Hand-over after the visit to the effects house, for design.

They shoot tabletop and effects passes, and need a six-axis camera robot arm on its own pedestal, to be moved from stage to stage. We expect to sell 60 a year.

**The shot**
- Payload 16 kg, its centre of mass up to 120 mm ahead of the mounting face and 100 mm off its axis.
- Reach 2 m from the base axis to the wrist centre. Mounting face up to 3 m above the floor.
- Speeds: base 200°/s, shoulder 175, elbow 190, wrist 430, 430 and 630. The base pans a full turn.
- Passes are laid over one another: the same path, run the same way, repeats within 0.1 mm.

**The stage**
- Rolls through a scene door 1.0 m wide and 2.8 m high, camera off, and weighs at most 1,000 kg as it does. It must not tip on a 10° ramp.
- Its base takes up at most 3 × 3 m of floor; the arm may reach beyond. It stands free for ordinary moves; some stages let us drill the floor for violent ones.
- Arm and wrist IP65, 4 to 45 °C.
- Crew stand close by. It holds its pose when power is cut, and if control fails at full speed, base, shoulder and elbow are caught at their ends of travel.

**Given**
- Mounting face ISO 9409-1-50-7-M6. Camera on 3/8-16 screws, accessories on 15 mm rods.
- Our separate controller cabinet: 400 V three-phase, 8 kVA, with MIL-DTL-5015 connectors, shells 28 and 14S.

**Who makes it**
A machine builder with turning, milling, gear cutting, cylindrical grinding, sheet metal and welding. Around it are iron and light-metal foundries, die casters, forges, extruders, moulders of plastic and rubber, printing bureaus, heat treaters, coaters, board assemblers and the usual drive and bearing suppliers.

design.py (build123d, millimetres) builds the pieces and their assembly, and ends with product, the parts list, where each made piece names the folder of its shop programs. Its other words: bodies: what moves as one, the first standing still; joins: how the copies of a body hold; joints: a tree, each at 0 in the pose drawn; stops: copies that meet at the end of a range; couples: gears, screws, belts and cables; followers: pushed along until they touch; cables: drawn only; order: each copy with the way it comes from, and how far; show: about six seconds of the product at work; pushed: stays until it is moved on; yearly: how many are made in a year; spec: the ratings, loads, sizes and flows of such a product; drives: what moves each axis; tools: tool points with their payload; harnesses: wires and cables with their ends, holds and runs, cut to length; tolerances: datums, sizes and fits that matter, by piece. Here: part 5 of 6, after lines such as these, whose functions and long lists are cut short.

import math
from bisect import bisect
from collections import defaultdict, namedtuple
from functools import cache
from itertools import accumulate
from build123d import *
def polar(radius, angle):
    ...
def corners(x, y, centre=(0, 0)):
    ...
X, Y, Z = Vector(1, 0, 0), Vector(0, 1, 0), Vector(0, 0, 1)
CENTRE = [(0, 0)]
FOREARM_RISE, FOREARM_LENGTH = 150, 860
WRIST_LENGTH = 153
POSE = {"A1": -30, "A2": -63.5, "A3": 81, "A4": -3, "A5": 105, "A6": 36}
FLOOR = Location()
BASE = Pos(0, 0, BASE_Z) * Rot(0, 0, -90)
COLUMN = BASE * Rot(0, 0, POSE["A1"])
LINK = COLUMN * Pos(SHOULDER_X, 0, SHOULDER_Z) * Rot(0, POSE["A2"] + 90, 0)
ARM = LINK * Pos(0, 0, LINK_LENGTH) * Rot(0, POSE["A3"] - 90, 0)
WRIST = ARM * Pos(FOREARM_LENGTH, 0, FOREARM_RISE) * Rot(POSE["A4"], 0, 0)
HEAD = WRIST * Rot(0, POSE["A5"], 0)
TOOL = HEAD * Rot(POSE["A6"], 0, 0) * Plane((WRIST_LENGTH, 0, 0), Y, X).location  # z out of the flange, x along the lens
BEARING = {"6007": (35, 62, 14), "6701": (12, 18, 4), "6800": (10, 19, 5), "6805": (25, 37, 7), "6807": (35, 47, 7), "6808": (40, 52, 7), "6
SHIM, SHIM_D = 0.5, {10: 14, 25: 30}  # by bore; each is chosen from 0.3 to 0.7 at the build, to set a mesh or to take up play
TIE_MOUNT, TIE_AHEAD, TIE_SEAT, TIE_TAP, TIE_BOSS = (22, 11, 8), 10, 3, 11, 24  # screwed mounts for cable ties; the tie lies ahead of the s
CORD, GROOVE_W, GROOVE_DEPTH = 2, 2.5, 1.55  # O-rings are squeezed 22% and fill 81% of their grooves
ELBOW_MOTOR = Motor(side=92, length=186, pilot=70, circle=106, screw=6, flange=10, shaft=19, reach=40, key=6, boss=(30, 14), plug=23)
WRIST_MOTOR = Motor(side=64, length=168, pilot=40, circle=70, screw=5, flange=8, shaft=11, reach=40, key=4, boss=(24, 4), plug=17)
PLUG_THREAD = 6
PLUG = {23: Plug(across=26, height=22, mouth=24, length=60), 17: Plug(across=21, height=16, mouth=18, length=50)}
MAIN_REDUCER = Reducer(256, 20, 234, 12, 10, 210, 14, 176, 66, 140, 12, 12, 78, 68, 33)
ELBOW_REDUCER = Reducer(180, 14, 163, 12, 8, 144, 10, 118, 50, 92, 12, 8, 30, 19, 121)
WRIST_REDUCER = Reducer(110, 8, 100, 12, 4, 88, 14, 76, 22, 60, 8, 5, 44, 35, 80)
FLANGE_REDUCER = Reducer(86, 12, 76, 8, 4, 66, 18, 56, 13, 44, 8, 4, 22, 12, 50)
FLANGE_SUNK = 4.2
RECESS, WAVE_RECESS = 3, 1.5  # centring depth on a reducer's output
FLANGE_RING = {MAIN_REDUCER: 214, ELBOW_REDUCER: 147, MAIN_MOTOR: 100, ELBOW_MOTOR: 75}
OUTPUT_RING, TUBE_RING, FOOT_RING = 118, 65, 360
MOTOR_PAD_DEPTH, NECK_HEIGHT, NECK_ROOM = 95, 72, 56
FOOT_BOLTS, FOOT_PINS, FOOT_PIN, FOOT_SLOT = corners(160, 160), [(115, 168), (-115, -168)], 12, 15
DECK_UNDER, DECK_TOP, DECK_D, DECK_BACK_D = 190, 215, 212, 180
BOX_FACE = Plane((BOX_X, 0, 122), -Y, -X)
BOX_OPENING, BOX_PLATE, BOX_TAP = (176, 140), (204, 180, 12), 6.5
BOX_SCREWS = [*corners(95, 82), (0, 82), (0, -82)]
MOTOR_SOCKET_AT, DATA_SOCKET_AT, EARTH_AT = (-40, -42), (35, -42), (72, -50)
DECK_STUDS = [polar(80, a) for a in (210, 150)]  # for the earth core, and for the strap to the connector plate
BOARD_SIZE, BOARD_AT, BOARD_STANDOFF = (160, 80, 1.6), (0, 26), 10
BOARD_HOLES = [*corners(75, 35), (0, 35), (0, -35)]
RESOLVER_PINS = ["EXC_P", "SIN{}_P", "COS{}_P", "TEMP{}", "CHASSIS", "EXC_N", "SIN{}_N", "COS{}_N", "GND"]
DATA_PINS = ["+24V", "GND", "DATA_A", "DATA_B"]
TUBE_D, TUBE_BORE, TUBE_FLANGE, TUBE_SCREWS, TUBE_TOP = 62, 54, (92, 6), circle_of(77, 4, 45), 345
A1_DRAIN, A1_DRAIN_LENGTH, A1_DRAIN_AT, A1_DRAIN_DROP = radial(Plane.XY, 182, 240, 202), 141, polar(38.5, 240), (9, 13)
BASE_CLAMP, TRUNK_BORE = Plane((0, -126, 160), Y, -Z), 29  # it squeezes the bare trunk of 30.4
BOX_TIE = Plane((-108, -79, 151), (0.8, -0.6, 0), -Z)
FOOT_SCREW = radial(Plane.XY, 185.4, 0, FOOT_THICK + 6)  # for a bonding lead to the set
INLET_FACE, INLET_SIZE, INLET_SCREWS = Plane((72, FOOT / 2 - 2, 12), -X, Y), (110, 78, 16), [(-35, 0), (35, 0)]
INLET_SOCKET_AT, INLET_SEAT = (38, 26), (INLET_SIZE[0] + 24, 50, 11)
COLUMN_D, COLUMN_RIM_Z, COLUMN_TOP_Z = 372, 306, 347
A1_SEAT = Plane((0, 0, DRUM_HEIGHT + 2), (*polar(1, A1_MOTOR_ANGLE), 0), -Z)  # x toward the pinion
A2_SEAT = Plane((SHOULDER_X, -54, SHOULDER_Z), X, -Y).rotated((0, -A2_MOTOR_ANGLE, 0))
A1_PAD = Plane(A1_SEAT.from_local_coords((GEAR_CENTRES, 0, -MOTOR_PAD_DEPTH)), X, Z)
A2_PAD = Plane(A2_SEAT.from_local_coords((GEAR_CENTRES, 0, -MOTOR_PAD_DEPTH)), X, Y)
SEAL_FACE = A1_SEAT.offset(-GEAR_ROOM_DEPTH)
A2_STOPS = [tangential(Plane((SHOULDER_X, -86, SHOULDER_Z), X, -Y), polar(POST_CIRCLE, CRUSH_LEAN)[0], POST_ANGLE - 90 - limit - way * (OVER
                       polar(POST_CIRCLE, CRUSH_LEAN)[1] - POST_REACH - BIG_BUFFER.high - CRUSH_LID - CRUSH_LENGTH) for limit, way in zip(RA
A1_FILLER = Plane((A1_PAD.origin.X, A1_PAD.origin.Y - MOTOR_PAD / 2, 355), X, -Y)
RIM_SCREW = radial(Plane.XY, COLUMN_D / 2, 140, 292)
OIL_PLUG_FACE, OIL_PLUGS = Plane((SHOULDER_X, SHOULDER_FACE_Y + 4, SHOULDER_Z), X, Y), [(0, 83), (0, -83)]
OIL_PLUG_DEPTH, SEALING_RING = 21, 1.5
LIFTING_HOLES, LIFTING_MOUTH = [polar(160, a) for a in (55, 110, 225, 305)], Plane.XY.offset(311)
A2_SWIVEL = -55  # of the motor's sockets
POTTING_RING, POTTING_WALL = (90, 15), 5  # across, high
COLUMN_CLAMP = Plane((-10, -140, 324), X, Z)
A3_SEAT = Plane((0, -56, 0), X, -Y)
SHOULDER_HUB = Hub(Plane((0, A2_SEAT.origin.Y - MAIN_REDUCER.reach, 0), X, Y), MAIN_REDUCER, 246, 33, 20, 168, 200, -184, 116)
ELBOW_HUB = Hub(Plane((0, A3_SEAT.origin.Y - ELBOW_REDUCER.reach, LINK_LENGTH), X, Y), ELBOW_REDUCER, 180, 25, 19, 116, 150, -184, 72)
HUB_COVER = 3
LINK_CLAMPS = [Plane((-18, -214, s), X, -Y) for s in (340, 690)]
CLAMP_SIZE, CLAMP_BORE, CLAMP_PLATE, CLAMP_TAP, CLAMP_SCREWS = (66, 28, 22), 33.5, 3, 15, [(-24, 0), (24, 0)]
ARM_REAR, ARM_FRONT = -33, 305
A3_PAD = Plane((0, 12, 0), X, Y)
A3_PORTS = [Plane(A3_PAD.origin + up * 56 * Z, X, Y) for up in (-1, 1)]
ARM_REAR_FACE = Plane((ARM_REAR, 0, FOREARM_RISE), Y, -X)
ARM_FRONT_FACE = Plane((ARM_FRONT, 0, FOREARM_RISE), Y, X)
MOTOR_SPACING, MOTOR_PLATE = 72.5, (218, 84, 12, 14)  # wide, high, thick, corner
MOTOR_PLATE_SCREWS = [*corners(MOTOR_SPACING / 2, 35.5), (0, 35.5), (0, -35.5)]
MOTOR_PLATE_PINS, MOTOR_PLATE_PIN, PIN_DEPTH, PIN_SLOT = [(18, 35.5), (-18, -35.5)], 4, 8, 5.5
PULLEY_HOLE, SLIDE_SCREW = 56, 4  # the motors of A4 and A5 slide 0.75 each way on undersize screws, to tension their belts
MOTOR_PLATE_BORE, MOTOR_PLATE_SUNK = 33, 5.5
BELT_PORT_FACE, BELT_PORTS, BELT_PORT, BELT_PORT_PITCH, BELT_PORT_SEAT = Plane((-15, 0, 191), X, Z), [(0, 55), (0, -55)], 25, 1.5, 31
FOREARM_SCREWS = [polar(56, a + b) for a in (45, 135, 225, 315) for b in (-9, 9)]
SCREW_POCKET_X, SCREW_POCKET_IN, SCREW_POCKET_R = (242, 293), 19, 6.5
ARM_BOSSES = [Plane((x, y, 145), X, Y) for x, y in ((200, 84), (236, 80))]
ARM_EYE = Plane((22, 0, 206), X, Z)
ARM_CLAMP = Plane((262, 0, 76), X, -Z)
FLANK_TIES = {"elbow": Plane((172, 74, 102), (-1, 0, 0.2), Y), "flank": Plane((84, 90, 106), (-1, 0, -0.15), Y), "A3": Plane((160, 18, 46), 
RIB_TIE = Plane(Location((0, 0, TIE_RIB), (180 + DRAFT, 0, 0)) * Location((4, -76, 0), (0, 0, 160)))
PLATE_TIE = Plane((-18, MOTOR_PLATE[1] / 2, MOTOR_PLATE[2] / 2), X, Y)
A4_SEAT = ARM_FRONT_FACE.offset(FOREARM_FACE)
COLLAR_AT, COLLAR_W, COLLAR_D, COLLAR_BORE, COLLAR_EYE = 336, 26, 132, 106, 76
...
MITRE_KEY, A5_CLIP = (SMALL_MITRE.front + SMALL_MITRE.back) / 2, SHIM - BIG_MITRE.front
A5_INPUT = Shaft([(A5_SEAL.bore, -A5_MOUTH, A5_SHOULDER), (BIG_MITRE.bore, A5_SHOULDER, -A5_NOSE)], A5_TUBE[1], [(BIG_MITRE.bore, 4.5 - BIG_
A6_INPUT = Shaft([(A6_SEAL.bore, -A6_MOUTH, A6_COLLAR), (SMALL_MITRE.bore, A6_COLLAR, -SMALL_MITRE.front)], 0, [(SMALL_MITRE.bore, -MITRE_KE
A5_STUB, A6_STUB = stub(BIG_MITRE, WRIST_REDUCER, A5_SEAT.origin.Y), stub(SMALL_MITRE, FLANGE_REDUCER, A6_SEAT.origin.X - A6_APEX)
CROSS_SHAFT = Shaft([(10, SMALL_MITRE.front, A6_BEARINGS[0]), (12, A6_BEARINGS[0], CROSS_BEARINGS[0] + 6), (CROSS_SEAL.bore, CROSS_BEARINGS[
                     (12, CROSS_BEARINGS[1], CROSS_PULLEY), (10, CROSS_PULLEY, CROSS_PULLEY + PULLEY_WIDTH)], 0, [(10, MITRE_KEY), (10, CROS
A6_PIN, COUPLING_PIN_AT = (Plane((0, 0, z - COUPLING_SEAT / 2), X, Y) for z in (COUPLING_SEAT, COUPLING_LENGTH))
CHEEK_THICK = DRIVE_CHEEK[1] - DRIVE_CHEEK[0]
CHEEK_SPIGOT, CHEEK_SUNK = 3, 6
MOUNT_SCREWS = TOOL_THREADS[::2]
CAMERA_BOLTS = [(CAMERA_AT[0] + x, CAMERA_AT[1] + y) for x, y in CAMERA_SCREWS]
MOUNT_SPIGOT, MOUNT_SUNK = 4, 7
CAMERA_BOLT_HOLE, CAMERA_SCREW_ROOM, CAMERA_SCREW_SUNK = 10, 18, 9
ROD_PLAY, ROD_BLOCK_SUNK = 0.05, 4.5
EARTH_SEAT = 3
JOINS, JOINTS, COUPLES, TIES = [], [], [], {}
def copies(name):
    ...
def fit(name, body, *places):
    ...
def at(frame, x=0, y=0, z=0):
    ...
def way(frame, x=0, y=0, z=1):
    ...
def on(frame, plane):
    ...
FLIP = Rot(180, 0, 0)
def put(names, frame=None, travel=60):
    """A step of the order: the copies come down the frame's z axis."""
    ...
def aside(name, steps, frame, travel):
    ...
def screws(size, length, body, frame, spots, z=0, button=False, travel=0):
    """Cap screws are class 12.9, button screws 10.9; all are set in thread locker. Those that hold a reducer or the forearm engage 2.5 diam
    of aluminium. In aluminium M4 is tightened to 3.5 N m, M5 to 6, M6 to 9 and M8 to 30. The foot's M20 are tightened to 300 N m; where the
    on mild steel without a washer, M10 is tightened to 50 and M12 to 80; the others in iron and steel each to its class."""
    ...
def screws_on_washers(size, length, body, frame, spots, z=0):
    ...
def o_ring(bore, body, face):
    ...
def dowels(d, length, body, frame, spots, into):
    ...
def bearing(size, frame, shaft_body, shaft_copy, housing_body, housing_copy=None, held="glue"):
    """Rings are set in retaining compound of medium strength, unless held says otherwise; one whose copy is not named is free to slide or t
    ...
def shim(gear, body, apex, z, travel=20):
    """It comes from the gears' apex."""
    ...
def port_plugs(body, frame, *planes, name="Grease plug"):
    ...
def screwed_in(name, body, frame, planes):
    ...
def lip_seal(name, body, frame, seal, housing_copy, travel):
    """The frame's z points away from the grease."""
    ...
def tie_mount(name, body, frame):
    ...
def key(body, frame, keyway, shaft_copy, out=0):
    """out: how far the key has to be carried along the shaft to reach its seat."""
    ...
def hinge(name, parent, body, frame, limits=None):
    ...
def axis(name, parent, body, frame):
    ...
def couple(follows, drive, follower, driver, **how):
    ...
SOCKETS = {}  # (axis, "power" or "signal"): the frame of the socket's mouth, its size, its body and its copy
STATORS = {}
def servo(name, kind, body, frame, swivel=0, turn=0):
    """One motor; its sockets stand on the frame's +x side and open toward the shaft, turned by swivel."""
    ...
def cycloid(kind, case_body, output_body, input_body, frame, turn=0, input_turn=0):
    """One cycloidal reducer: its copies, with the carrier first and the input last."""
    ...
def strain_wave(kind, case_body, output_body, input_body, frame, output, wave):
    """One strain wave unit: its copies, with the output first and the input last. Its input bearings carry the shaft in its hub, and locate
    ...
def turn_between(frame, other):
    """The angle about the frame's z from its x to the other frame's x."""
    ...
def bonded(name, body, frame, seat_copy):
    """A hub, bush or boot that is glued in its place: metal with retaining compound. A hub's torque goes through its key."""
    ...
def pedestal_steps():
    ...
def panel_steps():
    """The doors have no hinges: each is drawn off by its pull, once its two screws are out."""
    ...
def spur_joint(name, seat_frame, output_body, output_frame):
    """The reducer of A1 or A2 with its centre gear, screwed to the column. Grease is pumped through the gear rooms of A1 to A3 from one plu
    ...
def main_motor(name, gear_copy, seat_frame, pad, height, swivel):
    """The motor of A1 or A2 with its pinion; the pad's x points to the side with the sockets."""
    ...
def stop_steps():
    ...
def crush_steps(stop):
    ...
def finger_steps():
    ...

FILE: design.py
EARTHS = [on(BASE, moved(DECK_BACK, *spot)) for spot in DECK_STUDS]
BOOT = COLUMN * Pos(0, 0, COLUMN_TOP_Z + 0.3)


def base_steps():
    P, deck_back, deck = "pedestal", on(BASE, DECK_BACK), BASE * Pos(0, 0, DECK_UNDER)
    drum = fit("Base drum", P, BASE)
    axis("A1", P, "column", COLUMN)
    seal = fit("Tube seal", "column", on(COLUMN, SEAL_FACE) * FLIP)
    column = [put(fit("Rotating column", "column", COLUMN)), put(seal, COLUMN * FLIP, 80), *[step for stop in A2_STOPS for step in crush_steps(stop)],
              *port_plugs("column", COLUMN, A1_FILLER), {"put": bonded("Potting ring", "column", BOOT, "Rotating column-1"), "path": [way(COLUMN, z=1), way(COLUMN, y=100, z=0)]},
              screws(8, 16, "column", on(COLUMN, RIM_SCREW), CENTRE), *spur_joint("A1", on(COLUMN, A1_SEAT), P, BASE)]
    JOINS.append([*seal, "Rotating column-1", "press"])
    tube = fit("Cable tube", P, deck)
    return [put(drum), *stop_steps(), *port_plugs(P, BASE, A1_DRAIN, name="A1 drain plug"), o_ring(OUTPUT_RING, P, on(BASE, DECK_FACE.offset(-RECESS))), *aside("column", column, BASE, 120),
            screws(12, 35, P, deck_back, output_screws(MAIN_REDUCER)), o_ring(TUBE_RING, P, deck_back),
            put(tube, deck_back, 360), screws(5, 14, P, deck_back, TUBE_SCREWS, TUBE_FLANGE[1]), put(bonded("Tube liner", P, deck, *tube), deck_back, 360),
            put(fit("Earth stud", P, *EARTHS), deck_back, 8), *tie_mount("box", P, on(BASE, BOX_TIE)), *screwed_in("Bonding screw M5x6", P, BASE, [FOOT_SCREW])]


def foot_steps():
    P, inlet, steps = "pedestal", on(BASE, INLET_FACE), []
    for x, y in FOOT_BOLTS:
        steps += [{"put": step["put"], "path": [way(BASE, z=50), way(BASE, x, y, 0)]} for step in screws_on_washers(20, 45, P, on(BASE, BOLT_FACE), [(x, y)])]
    return steps + [put(fit("Inlet block", P, inlet), inlet), screws(6, 18, P, inlet, INLET_SCREWS, INLET_SIZE[2] - INLET_SUNK),
                    put(fit("Loom plug", P, inlet * Pos(*INLET_SOCKET_AT, INLET_SIZE[2])), inlet, 20)]


def link_steps():
    """The hub covers are bedded in flange sealant, which is not drawn"""
    axis("A2", "column", "link", on(LINK, Plane.ZX))
    axis("A3", "link", "arm", on(ARM, Plane.ZX))
    a2_seat, a3_seat, plugs = on(COLUMN, A2_SEAT), on(ARM, A3_SEAT), on(COLUMN, OIL_PLUG_FACE)
    pocket = on(LINK, back(SHOULDER_HUB.seat, SHOULDER_HUB.floor))
    link = [put(fit("Link arm", "link", LINK)), o_ring(OUTPUT_RING, "link", on(LINK, SHOULDER_HUB.seat)),
            put(fit("Set screw M8x12", "link", *[pocket * Pos(*p, 1) for p in jacking_holes(SHOULDER_HUB)]), pocket)]
    steps = [put(fit("Set screw M8x12", "column", *[COLUMN * Pos(*p, COLUMN_RIM_Z + 4) for p in LIFTING_HOLES]), COLUMN, 400),
             *spur_joint("A2", a2_seat, "link", LINK), *aside("link", link, a2_seat, 100), *screws_on_washers(12, 35, "link", pocket, output_screws(MAIN_REDUCER)),
             *main_motor("A1", "Centre gear-1", on(COLUMN, A1_SEAT), on(COLUMN, A1_PAD) * Rot(0, 0, 90), NECK_HEIGHT, 0),
             *main_motor("A2", "Centre gear-2", a2_seat, on(COLUMN, A2_PAD) * Rot(0, 0, 180), 0, A2_SWIVEL),
             *[put(fit(name, "column", *[plugs * Pos(*p, z) for p in OIL_PLUGS]), plugs, 20) for name, z in (("Sealing ring", 0), ("Oil plug", SEALING_RING))]]
    pad = on(ARM, A3_PAD)
    unit = cycloid("Elbow", "arm", "link", "A3 rotor", a3_seat, turn_between(a3_seat, LINK), turn_between(a3_seat, pad))
    hinge("A3 rotor", "arm", "A3 rotor", a3_seat)
    couple("A3 rotor", "A3", unit[-1], unit[0], ratio=ELBOW_REDUCER.ratio, unit=True)
    steps += aside("elbow", [put(fit("Arm housing", "arm", ARM)), *finger_steps(), *port_plugs("arm", ARM, *A3_PORTS),
                             *[step for name, tie in (*FLANK_TIES.items(), ("motors", RIB_TIE)) for step in tie_mount(name, "arm", on(ARM, tie))],
                             o_ring(FLANGE_RING[ELBOW_REDUCER], "arm", a3_seat), put(unit, a3_seat, 80),
                             screws(8, 35, "arm", a3_seat, case_screws(ELBOW_REDUCER), ELBOW_REDUCER.thick)], pad, 80)
    steps += [*screws_on_washers(8, 30, "link", on(LINK, back(ELBOW_HUB.seat, ELBOW_HUB.floor)), output_screws(ELBOW_REDUCER)), o_ring(FLANGE_RING[ELBOW_MOTOR], "arm", pad),
              put(servo("A3", "Elbow", "arm", pad * FLIP), pad), screws(6, 20, "arm", pad, motor_screws(ELBOW_MOTOR), ELBOW_MOTOR.flange)]
    JOINS.append([unit[-1], STATORS["A3"][1], "glue"])  # keyed; it comes out with the motor
    for name, link_hub in (("Shoulder cover", SHOULDER_HUB), ("Elbow cover", ELBOW_HUB)):
        face = on(LINK, cover_face(link_hub))
        steps += [put(fit(name, "link", face), face), screws(5, 10, "link", face, cover_screws(link_hub), HUB_COVER, True)]
    return steps


def cross_shaft(body, housing_body, housing_copy, apex, mouth=None):
    """A cross shaft, which goes in from outside, with a seal between its two bearings, and its bevel gear; apex: z points from the gears' apex to the pulley.
    mouth: the gear is set in mesh through this opening first, and the shaft pushed through it."""
    bar = fit("Cross shaft", body, apex)
    inner, outer = (bearing("6901", apex * Pos(0, 0, z), body, *bar, housing_body, housing_copy) for z in CROSS_BEARINGS)
    pack = aside(body, [put(bar), put(inner, apex * FLIP, 40), shim(SMALL_MITRE, body, apex, SMALL_MITRE.back), key(body, apex, CROSS_SHAFT.keyways[0], *bar)], apex, 70)
    pack += [lip_seal("Cross shaft seal", housing_body, apex, CROSS_SEAL, housing_copy, 40), put(outer, apex, 40), put(fit("Bore circlip", housing_body, apex * Pos(0, 0, CROSS_CLIP)), apex, 30)]
    gear = bonded("Small bevel gear", body, apex, *bar)
    hinge(body, housing_body, body, apex)
    return [{"put": gear, "path": [way(apex, z=7), way(mouth, z=80)]}, *pack] if mouth else [*pack, put(gear, apex * FLIP, 110)]


def half_tooth(gear):
    return Rot(0, 0, 180 / gear.teeth)


AHEAD, BEHIND = on(WRIST, Plane.YZ), on(WRIST, Plane((0, 0, 0), Y, -X))  # at the wrist's centre, along A4

def wrist_steps():
    """The wrist is built, shimmed and filled on the bench. Its gears run in fluid grease, which is changed through two plugs in its body and two in the head."""
    axis("A4", "arm", "wrist", AHEAD)
    axis("A5", "wrist", "head", on(WRIST, Plane.ZX))
    axis("A6", "head", "flange", TOOL)

    # The input shafts go in from behind, one in the other; their gears go on from the front.
    body = fit("Wrist body", "wrist", WRIST)
    right = on(WRIST, Plane((0, 0, 0), -X, -Y)) * half_tooth(SMALL_MITRE)
    across = cross_shaft("A6 cross shaft", "wrist", *body, right, AHEAD)
    sleeve, core = fit("A5 input shaft", "A5 shaft", AHEAD), fit("A6 input shaft", "A6 rotor", AHEAD)
    a5_front, a5_rear = (bearing("6805", BEHIND * Pos(0, 0, z), "A5 shaft", *sleeve, "wrist", *body) for z in A5_BEARINGS)
    a6_front, a6_rear = (bearing("6800", BEHIND * Pos(0, 0, z), "A6 rotor", *core, "A5 shaft", *sleeve) for z in A6_BEARINGS)
    inputs = [put(sleeve), put(a6_rear, BEHIND, 45), put(core, BEHIND, 120), put(a6_front, AHEAD, 20), lip_seal("A6 seal", "A5 shaft", BEHIND, A6_SEAL, *sleeve, 40), put(a5_rear, AHEAD, 85)]
    steps = [put(body), *screwed_in("Small buffer", "wrist", WRIST, A5_STOPS), *port_plugs("wrist", WRIST, *WRIST_PORTS), *aside("wrist inputs", inputs, BEHIND, 120),
             lip_seal("A5 seal", "wrist", BEHIND, A5_SEAL, *body, 40), put(a5_front, AHEAD, 110),
             shim(BIG_MITRE, "A5 shaft", BEHIND, BIG_MITRE.back, 100), key("A5 shaft", AHEAD, A5_INPUT.keyways[0], *sleeve, 100),
             put(bonded("Large bevel gear", "A5 shaft", BEHIND, *sleeve), AHEAD, 100), shim(BIG_MITRE, "A5 shaft", BEHIND, BIG_MITRE.front - SHIM, 90),
             put(fit("Shaft circlip", "A5 shaft", AHEAD * Pos(0, 0, A5_CLIP)), AHEAD, 90),
             shim(SMALL_MITRE, "A6 rotor", BEHIND, SMALL_MITRE.back, 90), key("A6 rotor", AHEAD, A6_INPUT.keyways[0], *core, 90),
             put(bonded("Small bevel gear", "A6 rotor", BEHIND, *core), AHEAD, 90), *across]
    hinge("A5 shaft", "wrist", "A5 shaft", AHEAD)
    hinge("A6 rotor", "wrist", "A6 rotor", AHEAD)

    # A5. The gear case is shut once both meshes have been checked through its mouth.
    left, a5_seat = on(WRIST, Plane((0, 0, 0), -X, Y)) * half_tooth(BIG_MITRE), on(WRIST, A5_SEAT)
    stub = fit("A5 stub shaft", "A5 input", left)
    unit = strain_wave("Wrist", "wrist", "head", "A5 input", a5_seat, on(HEAD, A5_SEAT), left * Pos(0, 0, A5_SEAT.origin.Y))
    JOINS.append([unit[-1], *stub, "glue"])
    hinge("A5 input", "wrist", "A5 input", left)
    couple("A5 input", "A5", unit[-1], unit[0], ratio=-WRIST_REDUCER.ratio, unit=True)
    couple("A5 shaft", "A5 input", "Large bevel gear-1", "Large bevel gear-2", ratio=1)
    steps += aside("A5 drive", [put(stub), shim(BIG_MITRE, "A5 input", left, BIG_MITRE.back), *[key("A5 input", left, keyway, *stub) for keyway in A5_STUB.keyways],
                                put(bonded("Large bevel gear", "A5 input", left, *stub), left * FLIP, 20), put(unit, left)], left, 70)
    cap = fit("Wrist end cap", "wrist", AHEAD * Pos(0, 0, END_CAP[0]))
    JOINS.append([*cap, *body, "press"])
    steps += [screws(4, 18, "wrist", a5_seat, case_screws(WRIST_REDUCER), WRIST_REDUCER.thick), put(cap, AHEAD, 30), put(bonded("Wrist cap", "wrist", AHEAD, *cap), AHEAD, 30)]

    # Swing head and A6
    trunnion, belt_face, cheek_seat, a6_seat = on(WRIST, TRUNNION), on(HEAD, BELT_FACE), on(HEAD, CHEEK_SEAT), on(HEAD, A6_SEAT)
    head = fit("Swing head", "head", HEAD)
    ahead, head_right = on(HEAD, Plane((A6_APEX, 0, 0), -Y, X)), on(HEAD, Plane((A6_APEX, 0, 0), X, -Y)) * half_tooth(SMALL_MITRE)
    head_steps = [put(head), *port_plugs("head", HEAD, *HEAD_PORTS), *cross_shaft("A6 head shaft", "head", *head, head_right)]
    stub = fit("A6 stub shaft", "A6 input", ahead)
    unit = strain_wave("Flange", "head", "flange", "A6 input", a6_seat, TOOL * Pos(0, 0, A6_SEAT.origin.X - WRIST_LENGTH), ahead * Pos(0, 0, A6_SEAT.origin.X - A6_APEX))
    JOINS.append([unit[-1], *stub, "glue"])
    hinge("A6 input", "head", "A6 input", ahead)
    head_steps += aside("A6 drive", [put(stub), shim(SMALL_MITRE, "A6 input", ahead, SMALL_MITRE.back), *[key("A6 input", ahead, keyway, *stub) for keyway in A6_STUB.keyways],
                                     put(bonded("Small bevel gear", "A6 input", ahead, *stub), ahead * FLIP, 20), put(unit, ahead)], ahead, 50)
    tool = fit("Tool flange", "flange", TOOL)  # its pin is pressed in on the bench, so that the A6 bearing takes none of the force
    head_steps += [screws(4, 18, "head", a6_seat, case_screws(FLANGE_REDUCER), FLANGE_REDUCER.thick - FLANGE_SUNK),
                   *aside("tool flange", [put(tool), dowels(TOOL_PIN, 16, "flange", TOOL, [TOOL_PIN_AT], *tool)], TOOL, 60),
                   screws(4, 16, "flange", TOOL, output_screws(FLANGE_REDUCER), -TOOL_SUNK)]
    steps += [put(bearing("6808", trunnion * Pos(0, 0, -TRUNNION_LENGTH), "wrist", *body, "head", *head), trunnion, 30), *aside("head", head_steps, trunnion, 150),
              put(fit("Drive cheek", "head", cheek_seat), cheek_seat), screws(6, 20, "head", cheek_seat, CHEEK_SCREWS, CHEEK_THICK - CHEEK_SUNK),
              screws(5, 14, "head", cheek_seat, output_screws(WRIST_REDUCER), CHEEK_THICK)]
    # The A6 pulleys have their flanges on opposite sides. With the idler off, the belt slides on and off the head's pulley.
    steps += [key(name, frame, CROSS_SHAFT.keyways[1], bar) for name, frame, bar in (("A6 cross shaft", right, "Cross shaft-1"), ("A6 head shaft", head_right, "Cross shaft-2"))]
    driver = bonded("A6 pulley", "A6 cross shaft", right * Pos(0, 0, CROSS_PULLEY + PULLEY_WIDTH) * FLIP, "Cross shaft-1")
    steps += [put(bonded("A6 pulley", "A6 head shaft", head_right * Pos(0, 0, CROSS_PULLEY), "Cross shaft-2"), belt_face, 30),
              put(fit("A6 belt", "head", on(HEAD, Plane.XZ.offset(CROSS_PULLEY))), belt_face, 30), put(driver, belt_face, 30)]
    idler = belt_face * Pos(*IDLER_AT)
    bush = fit("Idler bush", "head", idler)
    roller = bearing("63001", idler * Pos(0, 0, IDLER_FOOT[1]), "head", *bush, "A6 idler")
    hinge("A6 idler", "head", "A6 idler", idler)
    steps += [*aside("idler", [put(bush), put(roller, idler, 20)], idler, 30), put(fit("Idler washer", "head", idler * Pos(0, 0, IDLER_BUSH)), idler, 10),
              screws(4, 20, "head", idler, CENTRE, IDLER_BUSH + IDLER_WASHER, True), put(fit("Belt gasket", "head", belt_face), belt_face, 30)]
    for name, face in (("Belt cover", belt_face), ("Cheek cover", cheek_seat * Pos(0, 0, CHEEK_THICK))):
        steps += [put(fit(name, "head", face), face), screws(4, 12, "head", face, COVER_SCREWS, COVER_SEAT)]
    # The A5 and A6 trains also turn with A4, and the A6 train with A5, which the controller makes good; each follows its own axis only
    couple("A6 input", "A6", unit[-1], unit[0], ratio=-FLANGE_REDUCER.ratio, unit=True)
    couple("A6 head shaft", "A6 input", "Small bevel gear-3", "Small bevel gear-4", ratio=-1)
    couple("A6 cross shaft", "A6 head shaft", "A6 pulley-1", "A6 pulley-2", belt="A6 belt-1")
    couple("A6 rotor", "A6 cross shaft", "Small bevel gear-2", "Small bevel gear-1", ratio=1)
    return steps


def line(x):
    """On A4, z forward."""
    return on(ARM, Plane((x, 0, FOREARM_RISE), Y, X))


def a4_drive_steps():
    """The outer tube turns the wave generator, which lies on its key between a collar and a circlip. The journals are bonded and pinned."""
    S, a4_seat, start, hub = "A4 shaft", on(ARM, A4_SEAT), line(A4_TUBE_X), line(A4_HUB_X)
    tube = fit("A4 shaft", S, start)
    rear, front = bonded("A4 rear journal", S, line(A4_BELT_X), *tube), bonded("A4 front journal", S, hub, *tube)
    unit = strain_wave("Wrist", "arm", "wrist", S, a4_seat, a4_seat * Rot(0, 0, POSE["A4"]), a4_seat)
    hinge(S, "arm", S, a4_seat)
    couple(S, "A4", unit[-1], unit[0], ratio=-WRIST_REDUCER.ratio, unit=True)
    pins = [dowels(*JOURNAL_PIN, S, on(start, plane) * side * Pos(0, 0, (A4_TUBE[0] - JOURNAL_PIN[1]) / 2), CENTRE, *tube) for plane in A4_PINS for side in (FLOOR, FLIP)]
    drive = [put(tube), put(bearing("6805", line(A4_TUBE_END - A4_STEADY_DEPTH), "A5 shaft", None, S, *tube), hub, A4_STEADY_DEPTH + 10), put(rear, BEHIND, 30), put(front, hub, 30), *pins,
             key(S, hub, A4_FRONT_JOURNAL.keyways[0], *front), put(unit, hub), put(fit("Hub circlip", S, hub * Pos(0, 0, A4_HUB)), hub, 20)]
    return [*aside("A4 drive", drive, hub, 760), screws(4, 18, "arm", a4_seat, case_screws(WRIST_REDUCER), WRIST_REDUCER.thick),
            put(bearing("6807", line(A4_BEARING_X), S, *rear, "arm"), BEHIND, 70),
            key(S, line(A4_BELT_X), A4_REAR_JOURNAL.keyways[0], *rear, -40), put(bonded("A4 pulley", S, line(A4_BELT_X), *rear), BEHIND)]


def forearm_steps():
    """The faces of forearm, wrist and motor plate are closed with flange sealant, which is not drawn"""
    front, rear = on(ARM, ARM_FRONT_FACE), on(ARM, ARM_REAR_FACE)
    steps = [put(fit("Forearm tube", "arm", front), front)]
    for side, up in corners(1, 1):
        pocket = screws(8, 35, "arm", front * FLIP, [(y, -z) for y, z in FOREARM_SCREWS if y * side > 0 and z * up > 0], ARM_FRONT - SCREW_POCKET_X[1])
        steps.append({"put": pocket["put"], "path": [way(ARM, -37, 0, 0), way(ARM, 0, side * 50, up * 50)]})
    wrist = wrist_steps()
    steps += a4_drive_steps()

    # The A5 tube goes in from the front, with the steadies of the A6 bar in its bore. The wrist is plugged on it, and the bar into the wrist from behind.
    a5_line, a6_line, sleeve = (AHEAD * Pos(0, 0, x - FOREARM_LENGTH) for x in (A5_START, A6_START, COUPLING_X))
    middle, inner = fit("A5 shaft", "A5 shaft", a5_line), fit("A6 shaft", "A6 rotor", a6_line)
    steadies = [(BEHIND, STEADY_DEPTH - BEARING["6701"][2]), (AHEAD, A5_LENGTH - STEADY_DEPTH)]
    tube = [put(middle), *[put(bearing("6701", a5_line * Pos(0, 0, z), "A6 rotor", None, "A5 shaft", *middle), end, STEADY_DEPTH + 10) for end, z in steadies],
            key("A5 shaft", a5_line, A5_SHAFT.keyways[1], *middle)]
    flange, face = fit("Wrist flange", "wrist", AHEAD), on(AHEAD, WRIST_FLANGE_FACE)
    steps += [*aside("A5 tube", tube, AHEAD, 820), put(flange, AHEAD), screws(5, 16, "wrist", face, output_screws(WRIST_REDUCER), -WRIST_FLANGE_SUNK, travel=30),
              dowels(MOTOR_PLATE_PIN, 14, "wrist", face, [WRIST_PIN_AT], *flange), *aside("wrist", wrist, AHEAD, 60)]
    for y, z in ((1, 0), (0, 1), (-1, 0), (0, -1)):
        pocket = screws(5, 16, "wrist", face, [p for p in WRIST_SCREWS if p[0] * y + p[1] * z > WRIST_POCKET_FLOOR], WRIST_SCREW_SEAT)
        steps.append({"put": pocket["put"], "path": [way(AHEAD, z=17), way(AHEAD, 20 * y, 20 * z, 0)]})
    bar = [put(inner), put(bonded("A6 coupling", "A6 rotor", sleeve, *inner), BEHIND, 20), dowels(COUPLING_PIN, 14, "A6 rotor", on(a6_line, A6_PIN), CENTRE, *inner),
           key("A6 rotor", a6_line, A6_SHAFT.keyways[0], *inner)]
    steps += aside("A6 bar", bar, BEHIND, 820)

    # The three wrist motors. Those of A4 and A5 go in with their pulleys on, through the plate and into their belts, which a hook holds open through the ports.
    steps += [key("A5 shaft", a5_line, A5_SHAFT.keyways[0], *middle, -30), put(bonded("A5 pulley", "A5 shaft", a5_line * Pos(0, 0, A5_BELT_X - A5_START), *middle), rear),
              *[put(fit(f"{name} belt", "arm", line(x) * Rot(0, 0, turn)), rear) for name, x, turn in (("A4", A4_BELT_X, 0), ("A5", A5_BELT_X, 180))],
              put(bearing("6805", a5_line, "A5 shaft", *middle, "arm"), rear, 20), dowels(MOTOR_PLATE_PIN, 14, "arm", rear, MOTOR_PLATE_PINS, "Arm housing-1"),
              *aside("motor plate", [put(fit("Motor plate", "arm", rear)), *tie_mount("A5", "arm", on(rear, PLATE_TIE))], rear, 60),
              screws(5, 16, "arm", rear, MOTOR_PLATE_SCREWS, MOTOR_PLATE[2] - MOTOR_PLATE_SUNK)]
    for name, x in (("A4", A4_BELT_X), ("A5", A5_BELT_X), ("A6", None)):
        face = rear * Pos(*WRIST_MOTORS[name], MOTOR_PLATE[2])
        frame = face * FLIP * Rot(0, 0, -90)
        if name == "A6":  # its keyed shaft slides in the coupling
            steps += [put(servo(name, "Wrist", "arm", frame, turn=turn_between(frame, AHEAD)), rear), screws(5, 20, "arm", face, motor_screws(WRIST_MOTOR), WRIST_MOTOR.flange)]
            continue
        motor = servo(name, "Wrist", "arm", frame)
        pulley = bonded(f"{name} motor pulley", f"{name} rotor", frame * Pos(0, 0, x - ARM_REAR + MOTOR_PLATE[2]), STATORS[name][1])
        steps += [*aside(f"{name} motor", [put(motor), put(pulley, front, 40)], rear, 60), *screws_on_washers(SLIDE_SCREW, 16, "arm", face, motor_screws(WRIST_MOTOR), WRIST_MOTOR.flange)]
        hinge(f"{name} rotor", "arm", f"{name} rotor", frame)
        couple(f"{name} rotor", f"{name} shaft", *pulley, f"{name} pulley-1", belt=f"{name} belt-1")
    return steps + [put(fit("Belt port plug", "arm", *[on(ARM, moved(BELT_PORT_FACE, *p)) for p in BELT_PORTS]), ARM, 15)]


def fitting_steps():
    collar, eye = ARM * Pos(ARM_FRONT + COLLAR_AT, 0, FOREARM_RISE), on(ARM, ARM_EYE)
    spots = [(0, side * COLLAR_SCREW_AT) for side in (1, -1)]
    bottom, top = fit("Collar bottom", "arm", collar * FLIP), fit("Collar top", "arm", collar)
    nuts = fit("Lock nut M4", "arm", *[collar * FLIP * Pos(*p, COLLAR_LUG) * Rot(0, 0, 90) for p in spots])
    return [put(bottom, collar * FLIP, 80), screws(5, 14, "arm", collar * FLIP, CENTRE, COLLAR_BORE / 2 + COLLAR_LOCK_SEAT),
            put(top, collar, 80), put(nuts, collar * FLIP), screws(4, 30, "arm", collar, spots, COLLAR_LUG),
            put(fit("Loom eye", "arm", eye), eye, 12), *[screws(8, 10, "arm", on(ARM, boss), CENTRE, 0, True) for boss in ARM_BOSSES]]


CLAMPS = {"base": ("pedestal", on(BASE, BASE_CLAMP)), "column": ("column", on(COLUMN, COLUMN_CLAMP)), "link low": ("link", on(LINK, LINK_CLAMPS[0])), "link high": ("link", on(LINK, LINK_CLAMPS[1])), "arm": ("arm", on(ARM, ARM_CLAMP))}
BOX = on(BASE, BOX_FACE)
BOARD = BOX * Pos(*BOARD_AT, -BOARD_STANDOFF) * FLIP
EARTH = BOX * Pos(*EARTH_AT) * FLIP
SADDLE = on(on(COLUMN, A1_PAD), SADDLE_FACE)
HALVES, PLUGS = {}, {}


def wiring_steps():
    P, t, steps, closing = "pedestal", BOX_PLATE[2], [], []
    for name, (body, frame) in CLAMPS.items():
        top = frame * Pos(0, 0, 2 * CLAMP_SIZE[2])
        HALVES[name] = fit("Trunk clamp half" if name == "base" else "Conduit clamp half", body, frame, top * FLIP)
        steps.append(put(HALVES[name][:1], frame, 30))
        closing += [put(HALVES[name][1:], frame, 30), put(fit("Clamp plate", body, top), frame, 10), screws(6, 60, body, top, CLAMP_SCREWS, CLAMP_PLATE)]
    for lead, (frame, size, body, _) in SOCKETS.items():
        PLUGS[lead], = fit(f"Plug M{size}", body, frame)
        steps.append({"put": [PLUGS[lead]], "path": [way(frame, z=PLUG_THREAD + 1), way(frame, y=50)]})
    plate = [put(fit("Connector plate", P, BOX))]
    plate += [put(fit(name, P, BOX * Pos(*spot, t)), BOX, 30) for name, spot in (("Motor socket", MOTOR_SOCKET_AT), ("Data socket", DATA_SOCKET_AT))]
    plate += [screws(3, 8, P, BOX, SOCKET_SCREWS, t + 3), put(fit("Board standoff", P, *[BOX * Pos(*p) * FLIP for p in BOARD_POSTS]), BOARD, 10), put(fit("Resolver board", P, BOARD), BOARD, 20),
              screws(3, 6, P, BOARD, BOARD_HOLES, BOARD_SIZE[2]), put(fit("Earth stud", P, EARTH), EARTH, 8),
              put(fit("Box O-ring", P, BOX * Pos(0, 0, GROOVE_DEPTH - CORD / 2)), BOX * FLIP, 40)]
    boot = {"put": bonded("Cable boot", "column", BOOT, "Rotating column-1"), "path": [way(COLUMN, z=POTTING_RING[1] + 0.3), way(COLUMN, y=90, z=0)]}
    resin = {"put": bonded("Potting", "column", BOOT, "Potting ring-1"), "in_place": "poured"}
    JOINS.append([*resin["put"], *boot["put"], "glue"])  # the resin sets on the primed boot
    saddle = [{"put": fit("Cable saddle", "column", SADDLE), "path": [way(SADDLE, z=2), way(COLUMN, y=90, z=0)]}, screws(4, 16, "column", SADDLE, SADDLE_SCREWS, SADDLE_SEAT, travel=38)]
    return [*saddle, *steps, *closing, boot, resin, *aside("connector plate", plate, BOX, 60), screws(5, 20, P, BOX, BOX_SCREWS, t)]


def camera_steps():
    F, deck = "flange", TOOL * Pos(0, 0, MOUNT_THICK)
    top, (length, width, height) = deck * Pos(0, 0, CAMERA_PLATE_THICK), CAMERA_BODY
    foot = top * Pos(*CAMERA_AT)
    lens = on(foot, Plane((length / 2 + 8, 0, LENS_HEIGHT), Y, X))
    camera = [*fit("Camera", F, foot), *fit("Camera monitor", F, on(foot, Plane((4, -width / 2, height / 2 - 6), X, -Y))),
              *fit("Lens", F, lens), *fit("Lens front element", F, lens * Pos(0, 0, LENS_LENGTH - 14))]
    blocks = deck * Pos(*LONG_ROD_AT) * FLIP, top * Pos(*SHORT_ROD_AT)
    rig = [put(fit("Camera plate", F, deck))]
    for block in blocks:
        rig += [put(fit("Rod block", F, block), block), screws(4, 30, F, block, ROD_BLOCK_SCREWS, ROD_BLOCK[2] - ROD_BLOCK_SUNK)]
    rig += [put(camera, TOOL, 120), put(fit("Camera screw", F, *[deck * Pos(*p, CAMERA_SCREW_SUNK) * FLIP for p in CAMERA_BOLTS]), TOOL * FLIP, 20)]
    rods = [on(block, Plane((-behind, 0, ROD_HEIGHT), Y, X)) for block, behind in zip(blocks, (LONG_ROD / 2 - 50, 20))]
    for name, block, frame in zip(("Long rod", "Short rod"), blocks, rods):
        rig += [put(fit(name, F, frame), frame, LONG_ROD), put(fit("Thumb screw", F, block * Pos(0, 0, ROD_HEIGHT + ROD_D / 2 + 11)), block, 13)]
    focus = fit("Focus motor", F, rods[1] * Pos(0, 0, FOCUS_X - SHORT_ROD_AT[0] + 20))
    JOINS.append([*focus, "Short rod-1", "clamp"])
    return [put(fit("Mount plate", F, TOOL), TOOL), screws(6, 18, F, deck, MOUNT_SCREWS, -MOUNT_SUNK),
            *aside("camera", rig, TOOL, 60), screws(6, 25, F, top, RIG_SCREWS, travel=140),
            {**put(focus, rods[1], 120), "turn": {"at": at(rods[1]), "axis": way(rods[1]), "angle": -5}}]


ORDER = pedestal_steps() + panel_steps() + aside("arm", base_steps() + link_steps() + forearm_steps() + fitting_steps() + wiring_steps(), BASE, 60) + foot_steps() + camera_steps()


# ---- Wiring. Numbers in a run are the free lengths between its holds

PHASES = {"A1": ("1.5", 7), "A2": ("1.5", 7), "A3": ("0.75", 3.6), "A4": ("0.5", 1.5), "A5": ("0.5", 1.5), "A6": ("0.5", 1.5)}  # mm2, amps
TIED = {"box": 30.4, "elbow": 19.7, "flank": 19.7, "motors": 19.7, "A3": 13.8, "A5": 12.9}  # across the bundle on each tie mount
CORE_COLOURS = ["white", "green", "grey", "blue", "black", "brown", "yellow", "pink", "red"]  # DIN 47100, in pairs; black is the drain wire


def through(frame, *points):
    return [at(frame, *p) for p in points]


def hold(frame, point, along, **how):
    return {**how, "at": at(frame, *point), "along": way(frame, *Vector(along).normalized())}


def covered(cover, *via):
    return {"via": list(via), "cover": cover}


def panel_end(socket, spot, kind):
    return {"on": "Connector plate-1", "drawn": socket, "by": kind, "at": at(BOX, *spot, BOX_PLATE[2] - 14), "out": way(BOX, z=-1)}


def earth_end(stud, frame, out):
    return {"on": f"Earth stud-{stud}", "by": "ring M5", "at": at(frame, z=EARTH_SEAT), "out": out, "row": way(frame)}

def arm_harness():
    """Each motor has a screened cable of its own, whose screen ends on the shells of its plug and of X30. Under the deck the bundle lies in a free coil,
    which winds and unwinds with A1, so that the stretch in the cable tube takes only a part of the turn."""
    ends = {"X30": panel_end("Motor socket-1", MOTOR_SOCKET_AT, "M40 37"), "earth": earth_end(1, EARTHS[0], way(BASE, -0.8, 0.6, 0))}
    cables = []
    for n, (name, (size, amps)) in enumerate(PHASES.items(), 1):
        ends[f"J{n}"] = {"board": "Resolver board-1", "ref": f"J{n}"}
        for end, lead, pins in ((f"XM{n}", "power", 8), (f"XP{n}", "signal", 9)):
            frame, plug, _, socket = SOCKETS[name, lead]
            ends[end] = {"on": socket, "drawn": PLUGS[name, lead], "by": f"M{plug} {pins}", "at": at(frame, z=PLUG[plug].length), "out": way(frame), "keyed": f"{lead} insert, tag {end}"}
        leads = [(f"U{n}", 1, "black", amps), (f"V{n}", 4, "brown", amps), (f"W{n}", 3, "grey", amps), ("PE", 2, "green-yellow", 0), (f"BRAKE{n}+", 5, "red", 0.8), (f"BRAKE{n}-", 6, "blue", 0.8)]
        cables += [{"kind": f"6x{size} screened robot cable 600 V", "from": "X30", "to": f"XM{n}",
                    "cores": [[net, str(6 * (n - 1) + k), str(pin), colour, load] for k, (net, pin, colour, load) in enumerate(leads, 1)]},
                   {"kind": "9x0.14 screened robot cable", "from": f"J{n}", "to": f"XP{n}",
                    "cores": [[net.format(n), str(pin), str(pin), colour, 0.04] for pin, (net, colour) in enumerate(zip(RESOLVER_PINS, CORE_COLOURS), 1)]}]
    holds = {name: hold(frame, (0, 0, CLAMP_SIZE[2]), Y, by=HALVES[name][1], after=HALVES[name][1]) for name, (_, frame) in CLAMPS.items()}
    holds |= {name: hold(frame, (TIE_AHEAD, 0, TIE_MOUNT[2] + TIED[name] / 2), X, tie=mount) for name, (mount, frame) in TIES.items()}
    holds |= {"seal": hold(BOOT, POTTING_BUNDLE.origin, POTTING_BUNDLE.z_dir, by="Potting-1", after="Potting-1"), "turret": hold(SADDLE, SADDLE_BUNDLE.origin, SADDLE_BUNDLE.z_dir, tie="Cable saddle-1")}
    coil = [(*polar(radius, angle), z) for radius, angle, z in ((130, 315, 120), (132, 0, 95), (130, 45, 70), (128, 90, 50), (122, 135, 36), (114, 180, 32), (100, 225, 34), (80, 275, 46), (48, 325, 80), (12, 0, 150))]
    runs = [["X30", 230, "earth"], covered("ties", "X30", 224, "box"), *[[f"J{n}", length, "box"] for n, length in enumerate((216, 200, 186, 174, 164, 155), 1)],
            covered("braid", "box", 115, "base", 1075, *through(BASE, *coil, (0, 0, 260)), "seal"), ["seal", 35, "turret"],
            ["turret", 285, *through(COLUMN, (-40, 70, 460), (-105, 120, 460)), "XM1"], ["turret", 260, *through(COLUMN, (-34, 70, 455), (-85, 115, 460)), "XP1"],
            ["turret", 370, *through(COLUMN, (-24, 55, 470), (-30, 115, 430), (-40, 125, 360)), "XM2"], ["turret", 305, *through(COLUMN, (-20, 50, 440), (-22, 135, 385), (0, 150, 335)), "XP2"],
            covered("braid", "turret", 235, *through(COLUMN, (-40, -45, 440), (-25, -95, 378)), "column"),
            covered("conduit 25", "column", 700, *through(COLUMN, (-10, -230, 350), (0, -300, 400), (60, -310, 500)), *through(LINK, (-18, -270, 150)), "link low", 355, "link high", 860,
                    *through(LINK, (-20, -265, 950)), *through(ARM, (70, -290, 45), (160, -230, 58), (235, -130, 52)), "arm"),
            ["arm", 165, "A3"], covered("grey sleeve", "A3", 136, *through(ARM, (110, 20, 4), (78, 32, -12)), "XM3"), ["A3", 112, "XP3"], covered("grey braid", "arm", 160, "elbow", 92, "flank", 92, "motors"), ["motors", 98, "A5"],
            *[covered("grey sleeve", tie, length, f"XM{n}") for n, tie, length in ((4, "motors", 135), (5, "A5", 140), (6, "motors", 160))],
            *[[tie, length, f"XP{n}"] for n, tie, length in ((4, "motors", 135), (5, "A5", 125), (6, "motors", 150))]]
    return {"name": "Arm", "after": PLUGS["A6", "signal"], "ends": ends, "holds": holds, "runs": runs, "wires": [["PE", "X30.37", "earth.1", "1.5 mm2 green-yellow flex"]], "cables": cables}


def earth_strap():
    ends = {"drum": earth_end(2, EARTHS[1], way(BASE, -1, 0, 0)), "plate": earth_end(3, EARTH, way(BOX, -0.6, 0.8, 0))}
    return {"name": "Earth strap", "after": PLUGS["A6", "signal"], "ends": ends, "runs": [["drum", 260, "plate"]], "wires": [["PE", "drum.1", "plate.1", "2.5 mm2 green-yellow flex"]]}


def data_harness():
    colours = ["red", "blue", "white", "brown"]
    return {"name": "Data", "after": "Resolver board-1", "ends": {"X31": panel_end("Data socket-1", DATA_SOCKET_AT, "M17 6"), "J7": {"board": "Resolver board-1", "ref": "J7"}},
            "runs": [covered("twisted", "X31", 85, "J7")],
            "wires": [[net, f"X31.{pin}", f"J7.{pin}", f"0.25 mm2 {colour}", 0.2] for pin, (net, colour) in enumerate(zip(DATA_PINS, colours), 1)]}


# The camera's leads and straps are dressed by the crew for each shot, and lie loose outside the arm. They are drawn without their plugs


def lead(d, finish, *stretches):
    """A stretch is a body, its frame and points in it."""
    points = [(body, Vector(at(frame, *p))) for body, frame, *spots in stretches for p in spots]
    ahead = [(points[min(k + 1, len(points) - 1)][1] - points[max(k - 1, 0)][1]).normalized() for k in range(len(points))]
    return {"d": d, "finish": finish, "through": [[body, [round(v, 1) for v in p], [round(v, 3) for v in onward]] for (body, p), onward in zip(points, ahead)]}


COLLAR_EYE_AT = [(ARM_FRONT + COLLAR_AT + x, 0, FOREARM_RISE + COLLAR_EYE) for x in (-45, -10, 25)]
LEADS = [
    # Loom: supply, network and video. Its slack for the wrist hangs under the forearm and slides through the collar's eye.
    lead(14, "black rubber",
         ("pedestal", BASE, (-520, -60, -868), (-400, -80, -780), (-368, -100, -450), (-362, -120, -140), (-270, -160, 20), (-190, -190, 170), (-130, -225, 215), (-85, -243, 165)),
         ("column", COLUMN, (118, -240, 104), (200, -240, 126), (234, -240, 203), (205, -240, 300), (145, -240, 405)),
         ("link", LINK, (30, -222, 90), (40, -214, 300), (36, -219, 550), (40, -208, 800), (20, -205, 960)),
         ("arm", ARM, (-15, -205, 95), (0, -165, 150), (45, -104, 202), (100, -76, 234), (166, -70, 251), (252, -74, 230), (331, -80, 84), (358, -72, 14),
          (403, -70, -36), (526, -70, -56), (607, -72, -8), (612, -80, 103), (566, -50, 205), *COLLAR_EYE_AT),
         ("wrist", WRIST, (-130, -50, 78), (-75, -100, 45)), ("head", HEAD, (68, -112, 36)),
         ("flange", TOOL, (-90, 98, -82), (-90, 169, 11), (-90, 181, 105), (-90, 137, 161), (-90, 78, 168), (-96, 30, 150), (-98, -5, 122))),
    # Focus motor and lens data
    lead(4, "black rubber", ("flange", TOOL, (-20, 55, 8), (-20, 138, -32), (-20, 179, -56), (-20, 210, -40), (-20, 206, -3), (-10, 178, 28), (40, 150, 58), (86, 116, 62))),
    lead(4, "black rubber", ("flange", TOOL, (86, 112, 84), (30, 165, 36), (-20, 204, 34), (-20, 210, 91), (-20, 170, 152), (-20, 110, 192), (-20, 64, 165), (-20, 28, 128))),
    # Video to the monitors on the set
    lead(5, "black rubber", ("flange", TOOL, (30, -66, 129), (40, -64, 183)),
         ("arm", ARM, (776, 20, -301), (858, 20, -388), (823, 20, -409), (702, 20, -377), (592, 20, -297), (500, 20, -185), (445, 20, -47), (400, 20, 4), (289, 15, -39)),
         ("link", LINK, (140, -90, 895), (100, -150, 865), (70, -204, 825), (26, -216, 740), (24, -218, 500), (26, -212, 280), (70, -204, 120)), ("column", COLUMN, (241, -200, 441), (253, -200, 282)),
         ("pedestal", FLOOR, (-323, -150, 999), (-371, -150, 840), (-440, -150, 715), (-486, -150, 540), (-470, -150, 380), (-450, -150, 80), (-520, -180, 3))),
    # Timecode, from the forearm to the band round the link. Its slack for the whole range of A3 lies in a bight on the link's outer side
    lead(3, "black rubber", ("arm", ARM, (484, 16, 93), (435, 20, 31), (384, 24, 6), (287, 20, -33)),
         ("link", LINK, (150, -100, 945), (108, -138, 928), (96, -176, 918), (70, -189, 912), (20, -191, 906), (-30, -193, 888), (-52, -204, 835), (-56, -204, 780),
          (-50, -205, 748), (-30, -207, 736), (-10, -207, 750), (-4, -204, 790), (-2, -200, 842))),
    lead(5, "red plastic", ("link", LINK, (99, -152, 890), (84, -119, 884), (0, -112, 848), (-74, -119, 816), (-100, -133, 808), (-115, -152, 803), (-100, -172, 808), (-74, -193, 816),
                            (0, -198, 848), (84, -186, 884), (99, -152, 890))),
    # The rolled strap that this band holds on the link's rear edge
    lead(24, "black rubber", ("link", LINK, (-103, -152, 850), (-98, -152, 800), (-92, -152, 748))),
    lead(6, "red plastic", ("arm", ARM, (408, 20, 12), (396, 28, -6), (386, 14, 14), (374, 28, -10), (360, 18, 2))),
    # Trigger lead under the forearm, with the tie that holds it, and the tether of the ball head
    lead(4, "black rubber", ("arm", ARM, (312, 50, 100), (395, 50, 105), (468, 49, 111), (545, 45, 113), (628, 42, 114))),
    lead(2, "black plastic", ("arm", ARM, *[(468, y, FOREARM_RISE + z) for y, z in [polar(63, angle) for angle in range(0, 361, 30)]])),
    lead(3, "light grey plastic", ("pedestal", FLOOR, (12, -314, 806), (4, -290, 823), (-2, -255, 841), (1, -200, 845), (1, -148, 840))),
    # Straps: from the eye to the loom, and the tail of the one at the collar
    lead(5, "black rubber", ("arm", ARM, (22, 6, 219), (22, -12, 221), (30, -60, 214), (44, -98, 204))),
    lead(7, "black rubber", ("arm", ARM, (630, 0, 236), (580, 0, 233), (524, 0, 238))),
    # From the inlet block to the cabinet
    lead(6, "black rubber", ("pedestal", BASE, (34, 268, 38), (26, 292, 36), (-40, 280, 30), (-206, 196, 19), (-279, 196, -45), (-362, 170, -150), (-372, 150, -700), (-470, 120, -872))),
]

if __name__ == "__main__":
    assembly = Compound(children=[
        *copies("Floor plate"),  # Floor plate
        *copies("Post"),  # Post
        *copies("Deck plate"),  # Deck plate
        *copies("Neck tube"),  # Neck tube
        *copies("Cap plate"),  # Cap plate
        *copies("Long beam"),  # Long beam
        *copies("Short beam"),  # Short beam
        *copies("Beam flange"),  # Beam flange
        *copies("Castor pad"),  # Castor pad
        *copies("Castor fork"),  # Castor fork
        *copies("Castor wheel"),  # Castor wheel
        *copies("Cap screw M10x20"),  # Cap screw M10x20
        *copies("Outrigger flange"),  # Outrigger flange
        *copies("Outrigger tube"),  # Outrigger tube
        *copies("Foot block"),  # Foot block
        *copies("Levelling foot"),  # Levelling foot
        *copies("Thin nut M24"),  # Thin nut M24
        *copies("Washer M12"),  # Washer M12
        *copies("Cap screw M12x40"),  # Cap screw M12x40
        *copies("Ballast rod"),  # Ballast rod
        *copies("Ballast plate"),  # Ballast plate
        *copies("Washer M16"),  # Washer M16
        *copies("Nut M16"),  # Nut M16
        *copies("Cowl"),  # Cowl
        *copies("Ball head"),  # Ball head
        *copies("Button screw M6x10"),  # Button screw M6x10
        *copies("Adapter plate"),  # Adapter plate
        *copies("Glide sheet"),  # Glide sheet
        *copies("Cowl post"),  # Cowl post
        *copies("Riser plate"),  # Riser plate
        *copies("Breather"),  # Breather
        *copies("Cap screw M12x45"),  # Cap screw M12x45
        *copies("Dowel 12x36"),  # Dowel 12x36
        *copies("O-ring 360x2"),  # O-ring 360x2
        *copies("Panel magnet"),  # Panel magnet
        *copies("Side panel"),  # Side panel
        *copies("Left door"),  # Left door
        *copies("Flush pull"),  # Flush pull
        *copies("Right door"),  # Right door
        *copies("Button screw M6x12"),  # Button screw M6x12
        *copies("Base drum"),  # Base drum
        *copies("Tube seal"),  # Tube seal
        *copies("Rotating column"),  # Rotating column
        *copies("Crush cup"),  # Crush cup
        *copies("Button screw M8x16"),  # Button screw M8x16
        *copies("Crush lid"),  # Crush lid
        *copies("A2 buffer"),  # A2 buffer
        *copies("Grease plug"),  # Grease plug
        *copies("Potting ring"),  # Potting ring
        *copies("Cap screw M8x16"),  # Cap screw M8x16
        *copies("Main reducer carrier"),  # Main reducer carrier
        *copies("Main reducer pin ring"),  # Main reducer pin ring
        *copies("Main reducer main bearing"),  # Main reducer main bearing
        *copies("Main reducer lip seal"),  # Main reducer lip seal
        *copies("Main reducer cycloid disc"),  # Main reducer cycloid disc
        *copies("Main reducer crank"),  # Main reducer crank
        *copies("Main reducer input gear"),  # Main reducer input gear
        *copies("Centre gear"),  # Centre gear
        *copies("O-ring 214x2"),  # O-ring 214x2
        *copies("Button screw M6x20"),  # Button screw M6x20
        *copies("Cap screw M10x35"),  # Cap screw M10x35
        *copies("Cable tube"),  # Cable tube
        *copies("Stop pin"),  # Stop pin
        *copies("Stop bush"),  # Stop bush
        *copies("Stop rail"),  # Stop rail
        *copies("Cap screw M12x35"),  # Cap screw M12x35
        *copies("A1 drain plug"),  # A1 drain plug
        *copies("O-ring 118x2"),  # O-ring 118x2
        *copies("O-ring 65x2"),  # O-ring 65x2
        *copies("Cap screw M5x14"),  # Cap screw M5x14
        *copies("Tube liner"),  # Tube liner
        *copies("Earth stud"),  # Earth stud
        *copies("Tie mount"),  # Tie mount
        *copies("Button screw M4x12"),  # Button screw M4x12
        *copies("Bonding screw M5x6"),  # Bonding screw M5x6
        *copies("Link arm"),  # Link arm
        *copies("Set screw M8x12"),  # Set screw M8x12
        *copies("A1 pinion"),  # A1 pinion
        *copies("Motor neck"),  # Motor neck
        *copies("Bearing 6007 inner ring"),  # Bearing 6007 inner ring
        *copies("Bearing 6007 outer ring"),  # Bearing 6007 outer ring
        *copies("O-ring 100x2"),  # O-ring 100x2
        *copies("Main motor case"),  # Main motor case
        *copies("Main motor end cap"),  # Main motor end cap
        *copies("Main motor stator"),  # Main motor stator
        *copies("Main motor brake"),  # Main motor brake
        *copies("Main motor resolver"),  # Main motor resolver
        *copies("Main motor bearing"),  # Main motor bearing
        *copies("Main motor rotor"),  # Main motor rotor
        *copies("Main motor socket"),  # Main motor socket
        *copies("Cap screw M8x30"),  # Cap screw M8x30
        *copies("Cap screw M8x100"),  # Cap screw M8x100
        *copies("A2 pinion"),  # A2 pinion
        *copies("Cap screw M8x25"),  # Cap screw M8x25
        *copies("Sealing ring"),  # Sealing ring
        *copies("Oil plug"),  # Oil plug
        *copies("Elbow reducer carrier"),  # Elbow reducer carrier
        *copies("Elbow reducer pin ring"),  # Elbow reducer pin ring
        *copies("Elbow reducer main bearing"),  # Elbow reducer main bearing
        *copies("Elbow reducer lip seal"),  # Elbow reducer lip seal
        *copies("Elbow reducer cycloid disc"),  # Elbow reducer cycloid disc
        *copies("Elbow reducer crank"),  # Elbow reducer crank
        *copies("Elbow reducer input gear"),  # Elbow reducer input gear
        *copies("Arm housing"),  # Arm housing
        *copies("Stop finger"),  # Stop finger
        *copies("Small buffer"),  # Small buffer
        *copies("O-ring 147x2"),  # O-ring 147x2
        *copies("Cap screw M8x35"),  # Cap screw M8x35
        *copies("Washer M8"),  # Washer M8
        *copies("O-ring 75x2"),  # O-ring 75x2
        *copies("Elbow motor case"),  # Elbow motor case
        *copies("Elbow motor end cap"),  # Elbow motor end cap
        *copies("Elbow motor stator"),  # Elbow motor stator
        *copies("Elbow motor brake"),  # Elbow motor brake
        *copies("Elbow motor resolver"),  # Elbow motor resolver
        *copies("Elbow motor bearing"),  # Elbow motor bearing
        *copies("Elbow motor rotor"),  # Elbow motor rotor
        *copies("Elbow motor socket"),  # Elbow motor socket
        *copies("Cap screw M6x20"),  # Cap screw M6x20
        *copies("Shoulder cover"),  # Shoulder cover
        *copies("Button screw M5x10"),  # Button screw M5x10
        *copies("Elbow cover"),  # Elbow cover
        *copies("Forearm tube"),  # Forearm tube
        *copies("Wrist body"),  # Wrist body
        *copies("Cross shaft"),  # Cross shaft
        *copies("Bearing 6901 inner ring"),  # Bearing 6901 inner ring
        *copies("Bearing 6901 outer ring"),  # Bearing 6901 outer ring
        *copies("Shim 10x14"),  # Shim 10x14
        *copies("Key 3x8"),  # Key 3x8
        *copies("Cross shaft seal"),  # Cross shaft seal
        *copies("Bore circlip"),  # Bore circlip
        *copies("Small bevel gear"),  # Small bevel gear
        *copies("A5 input shaft"),  # A5 input shaft
        *copies("A6 input shaft"),  # A6 input shaft
        *copies("Bearing 6805 inner ring"),  # Bearing 6805 inner ring
        *copies("Bearing 6805 outer ring"),  # Bearing 6805 outer ring
        *copies("Bearing 6800 inner ring"),  # Bearing 6800 inner ring
        *copies("Bearing 6800 outer ring"),  # Bearing 6800 outer ring
        *copies("A6 seal"),  # A6 seal
        *copies("A5 seal"),  # A5 seal
        *copies("Shim 25x30"),  # Shim 25x30
        *copies("Large bevel gear"),  # Large bevel gear
        *copies("Shaft circlip"),  # Shaft circlip
        *copies("A5 stub shaft"),  # A5 stub shaft
        *copies("Wrist reducer flexspline"),  # Wrist reducer flexspline
        *copies("Wrist reducer circular spline"),  # Wrist reducer circular spline
        *copies("Wrist reducer crossed roller bearing"),  # Wrist reducer crossed roller bearing
        *copies("Wrist reducer input bearing"),  # Wrist reducer input bearing
        *copies("Wrist reducer wave generator"),  # Wrist reducer wave generator
        *copies("Wrist end cap"),  # Wrist end cap
        *copies("Cap screw M4x18"),  # Cap screw M4x18
        *copies("Wrist cap"),  # Wrist cap
        *copies("Swing head"),  # Swing head
        *copies("A6 stub shaft"),  # A6 stub shaft
        *copies("Flange reducer flexspline"),  # Flange reducer flexspline
        *copies("Flange reducer circular spline"),  # Flange reducer circular spline
        *copies("Flange reducer crossed roller bearing"),  # Flange reducer crossed roller bearing
        *copies("Flange reducer input bearing"),  # Flange reducer input bearing
        *copies("Flange reducer wave generator"),  # Flange reducer wave generator
        *copies("Tool flange"),  # Tool flange
        *copies("Cap screw M4x16"),  # Cap screw M4x16
        *copies("Bearing 6808 inner ring"),  # Bearing 6808 inner ring
        *copies("Bearing 6808 outer ring"),  # Bearing 6808 outer ring
        *copies("Drive cheek"),  # Drive cheek
        *copies("A6 pulley"),  # A6 pulley
        *copies("A6 belt"),  # A6 belt
        *copies("Idler bush"),  # Idler bush
        *copies("Bearing 63001 inner ring"),  # Bearing 63001 inner ring
        *copies("Bearing 63001 outer ring"),  # Bearing 63001 outer ring
        *copies("Idler washer"),  # Idler washer
        *copies("Button screw M4x20"),  # Button screw M4x20
        *copies("Belt gasket"),  # Belt gasket
        *copies("Belt cover"),  # Belt cover
        *copies("Cap screw M4x12"),  # Cap screw M4x12
        *copies("Cheek cover"),  # Cheek cover
        *copies("A4 shaft"),  # A4 shaft
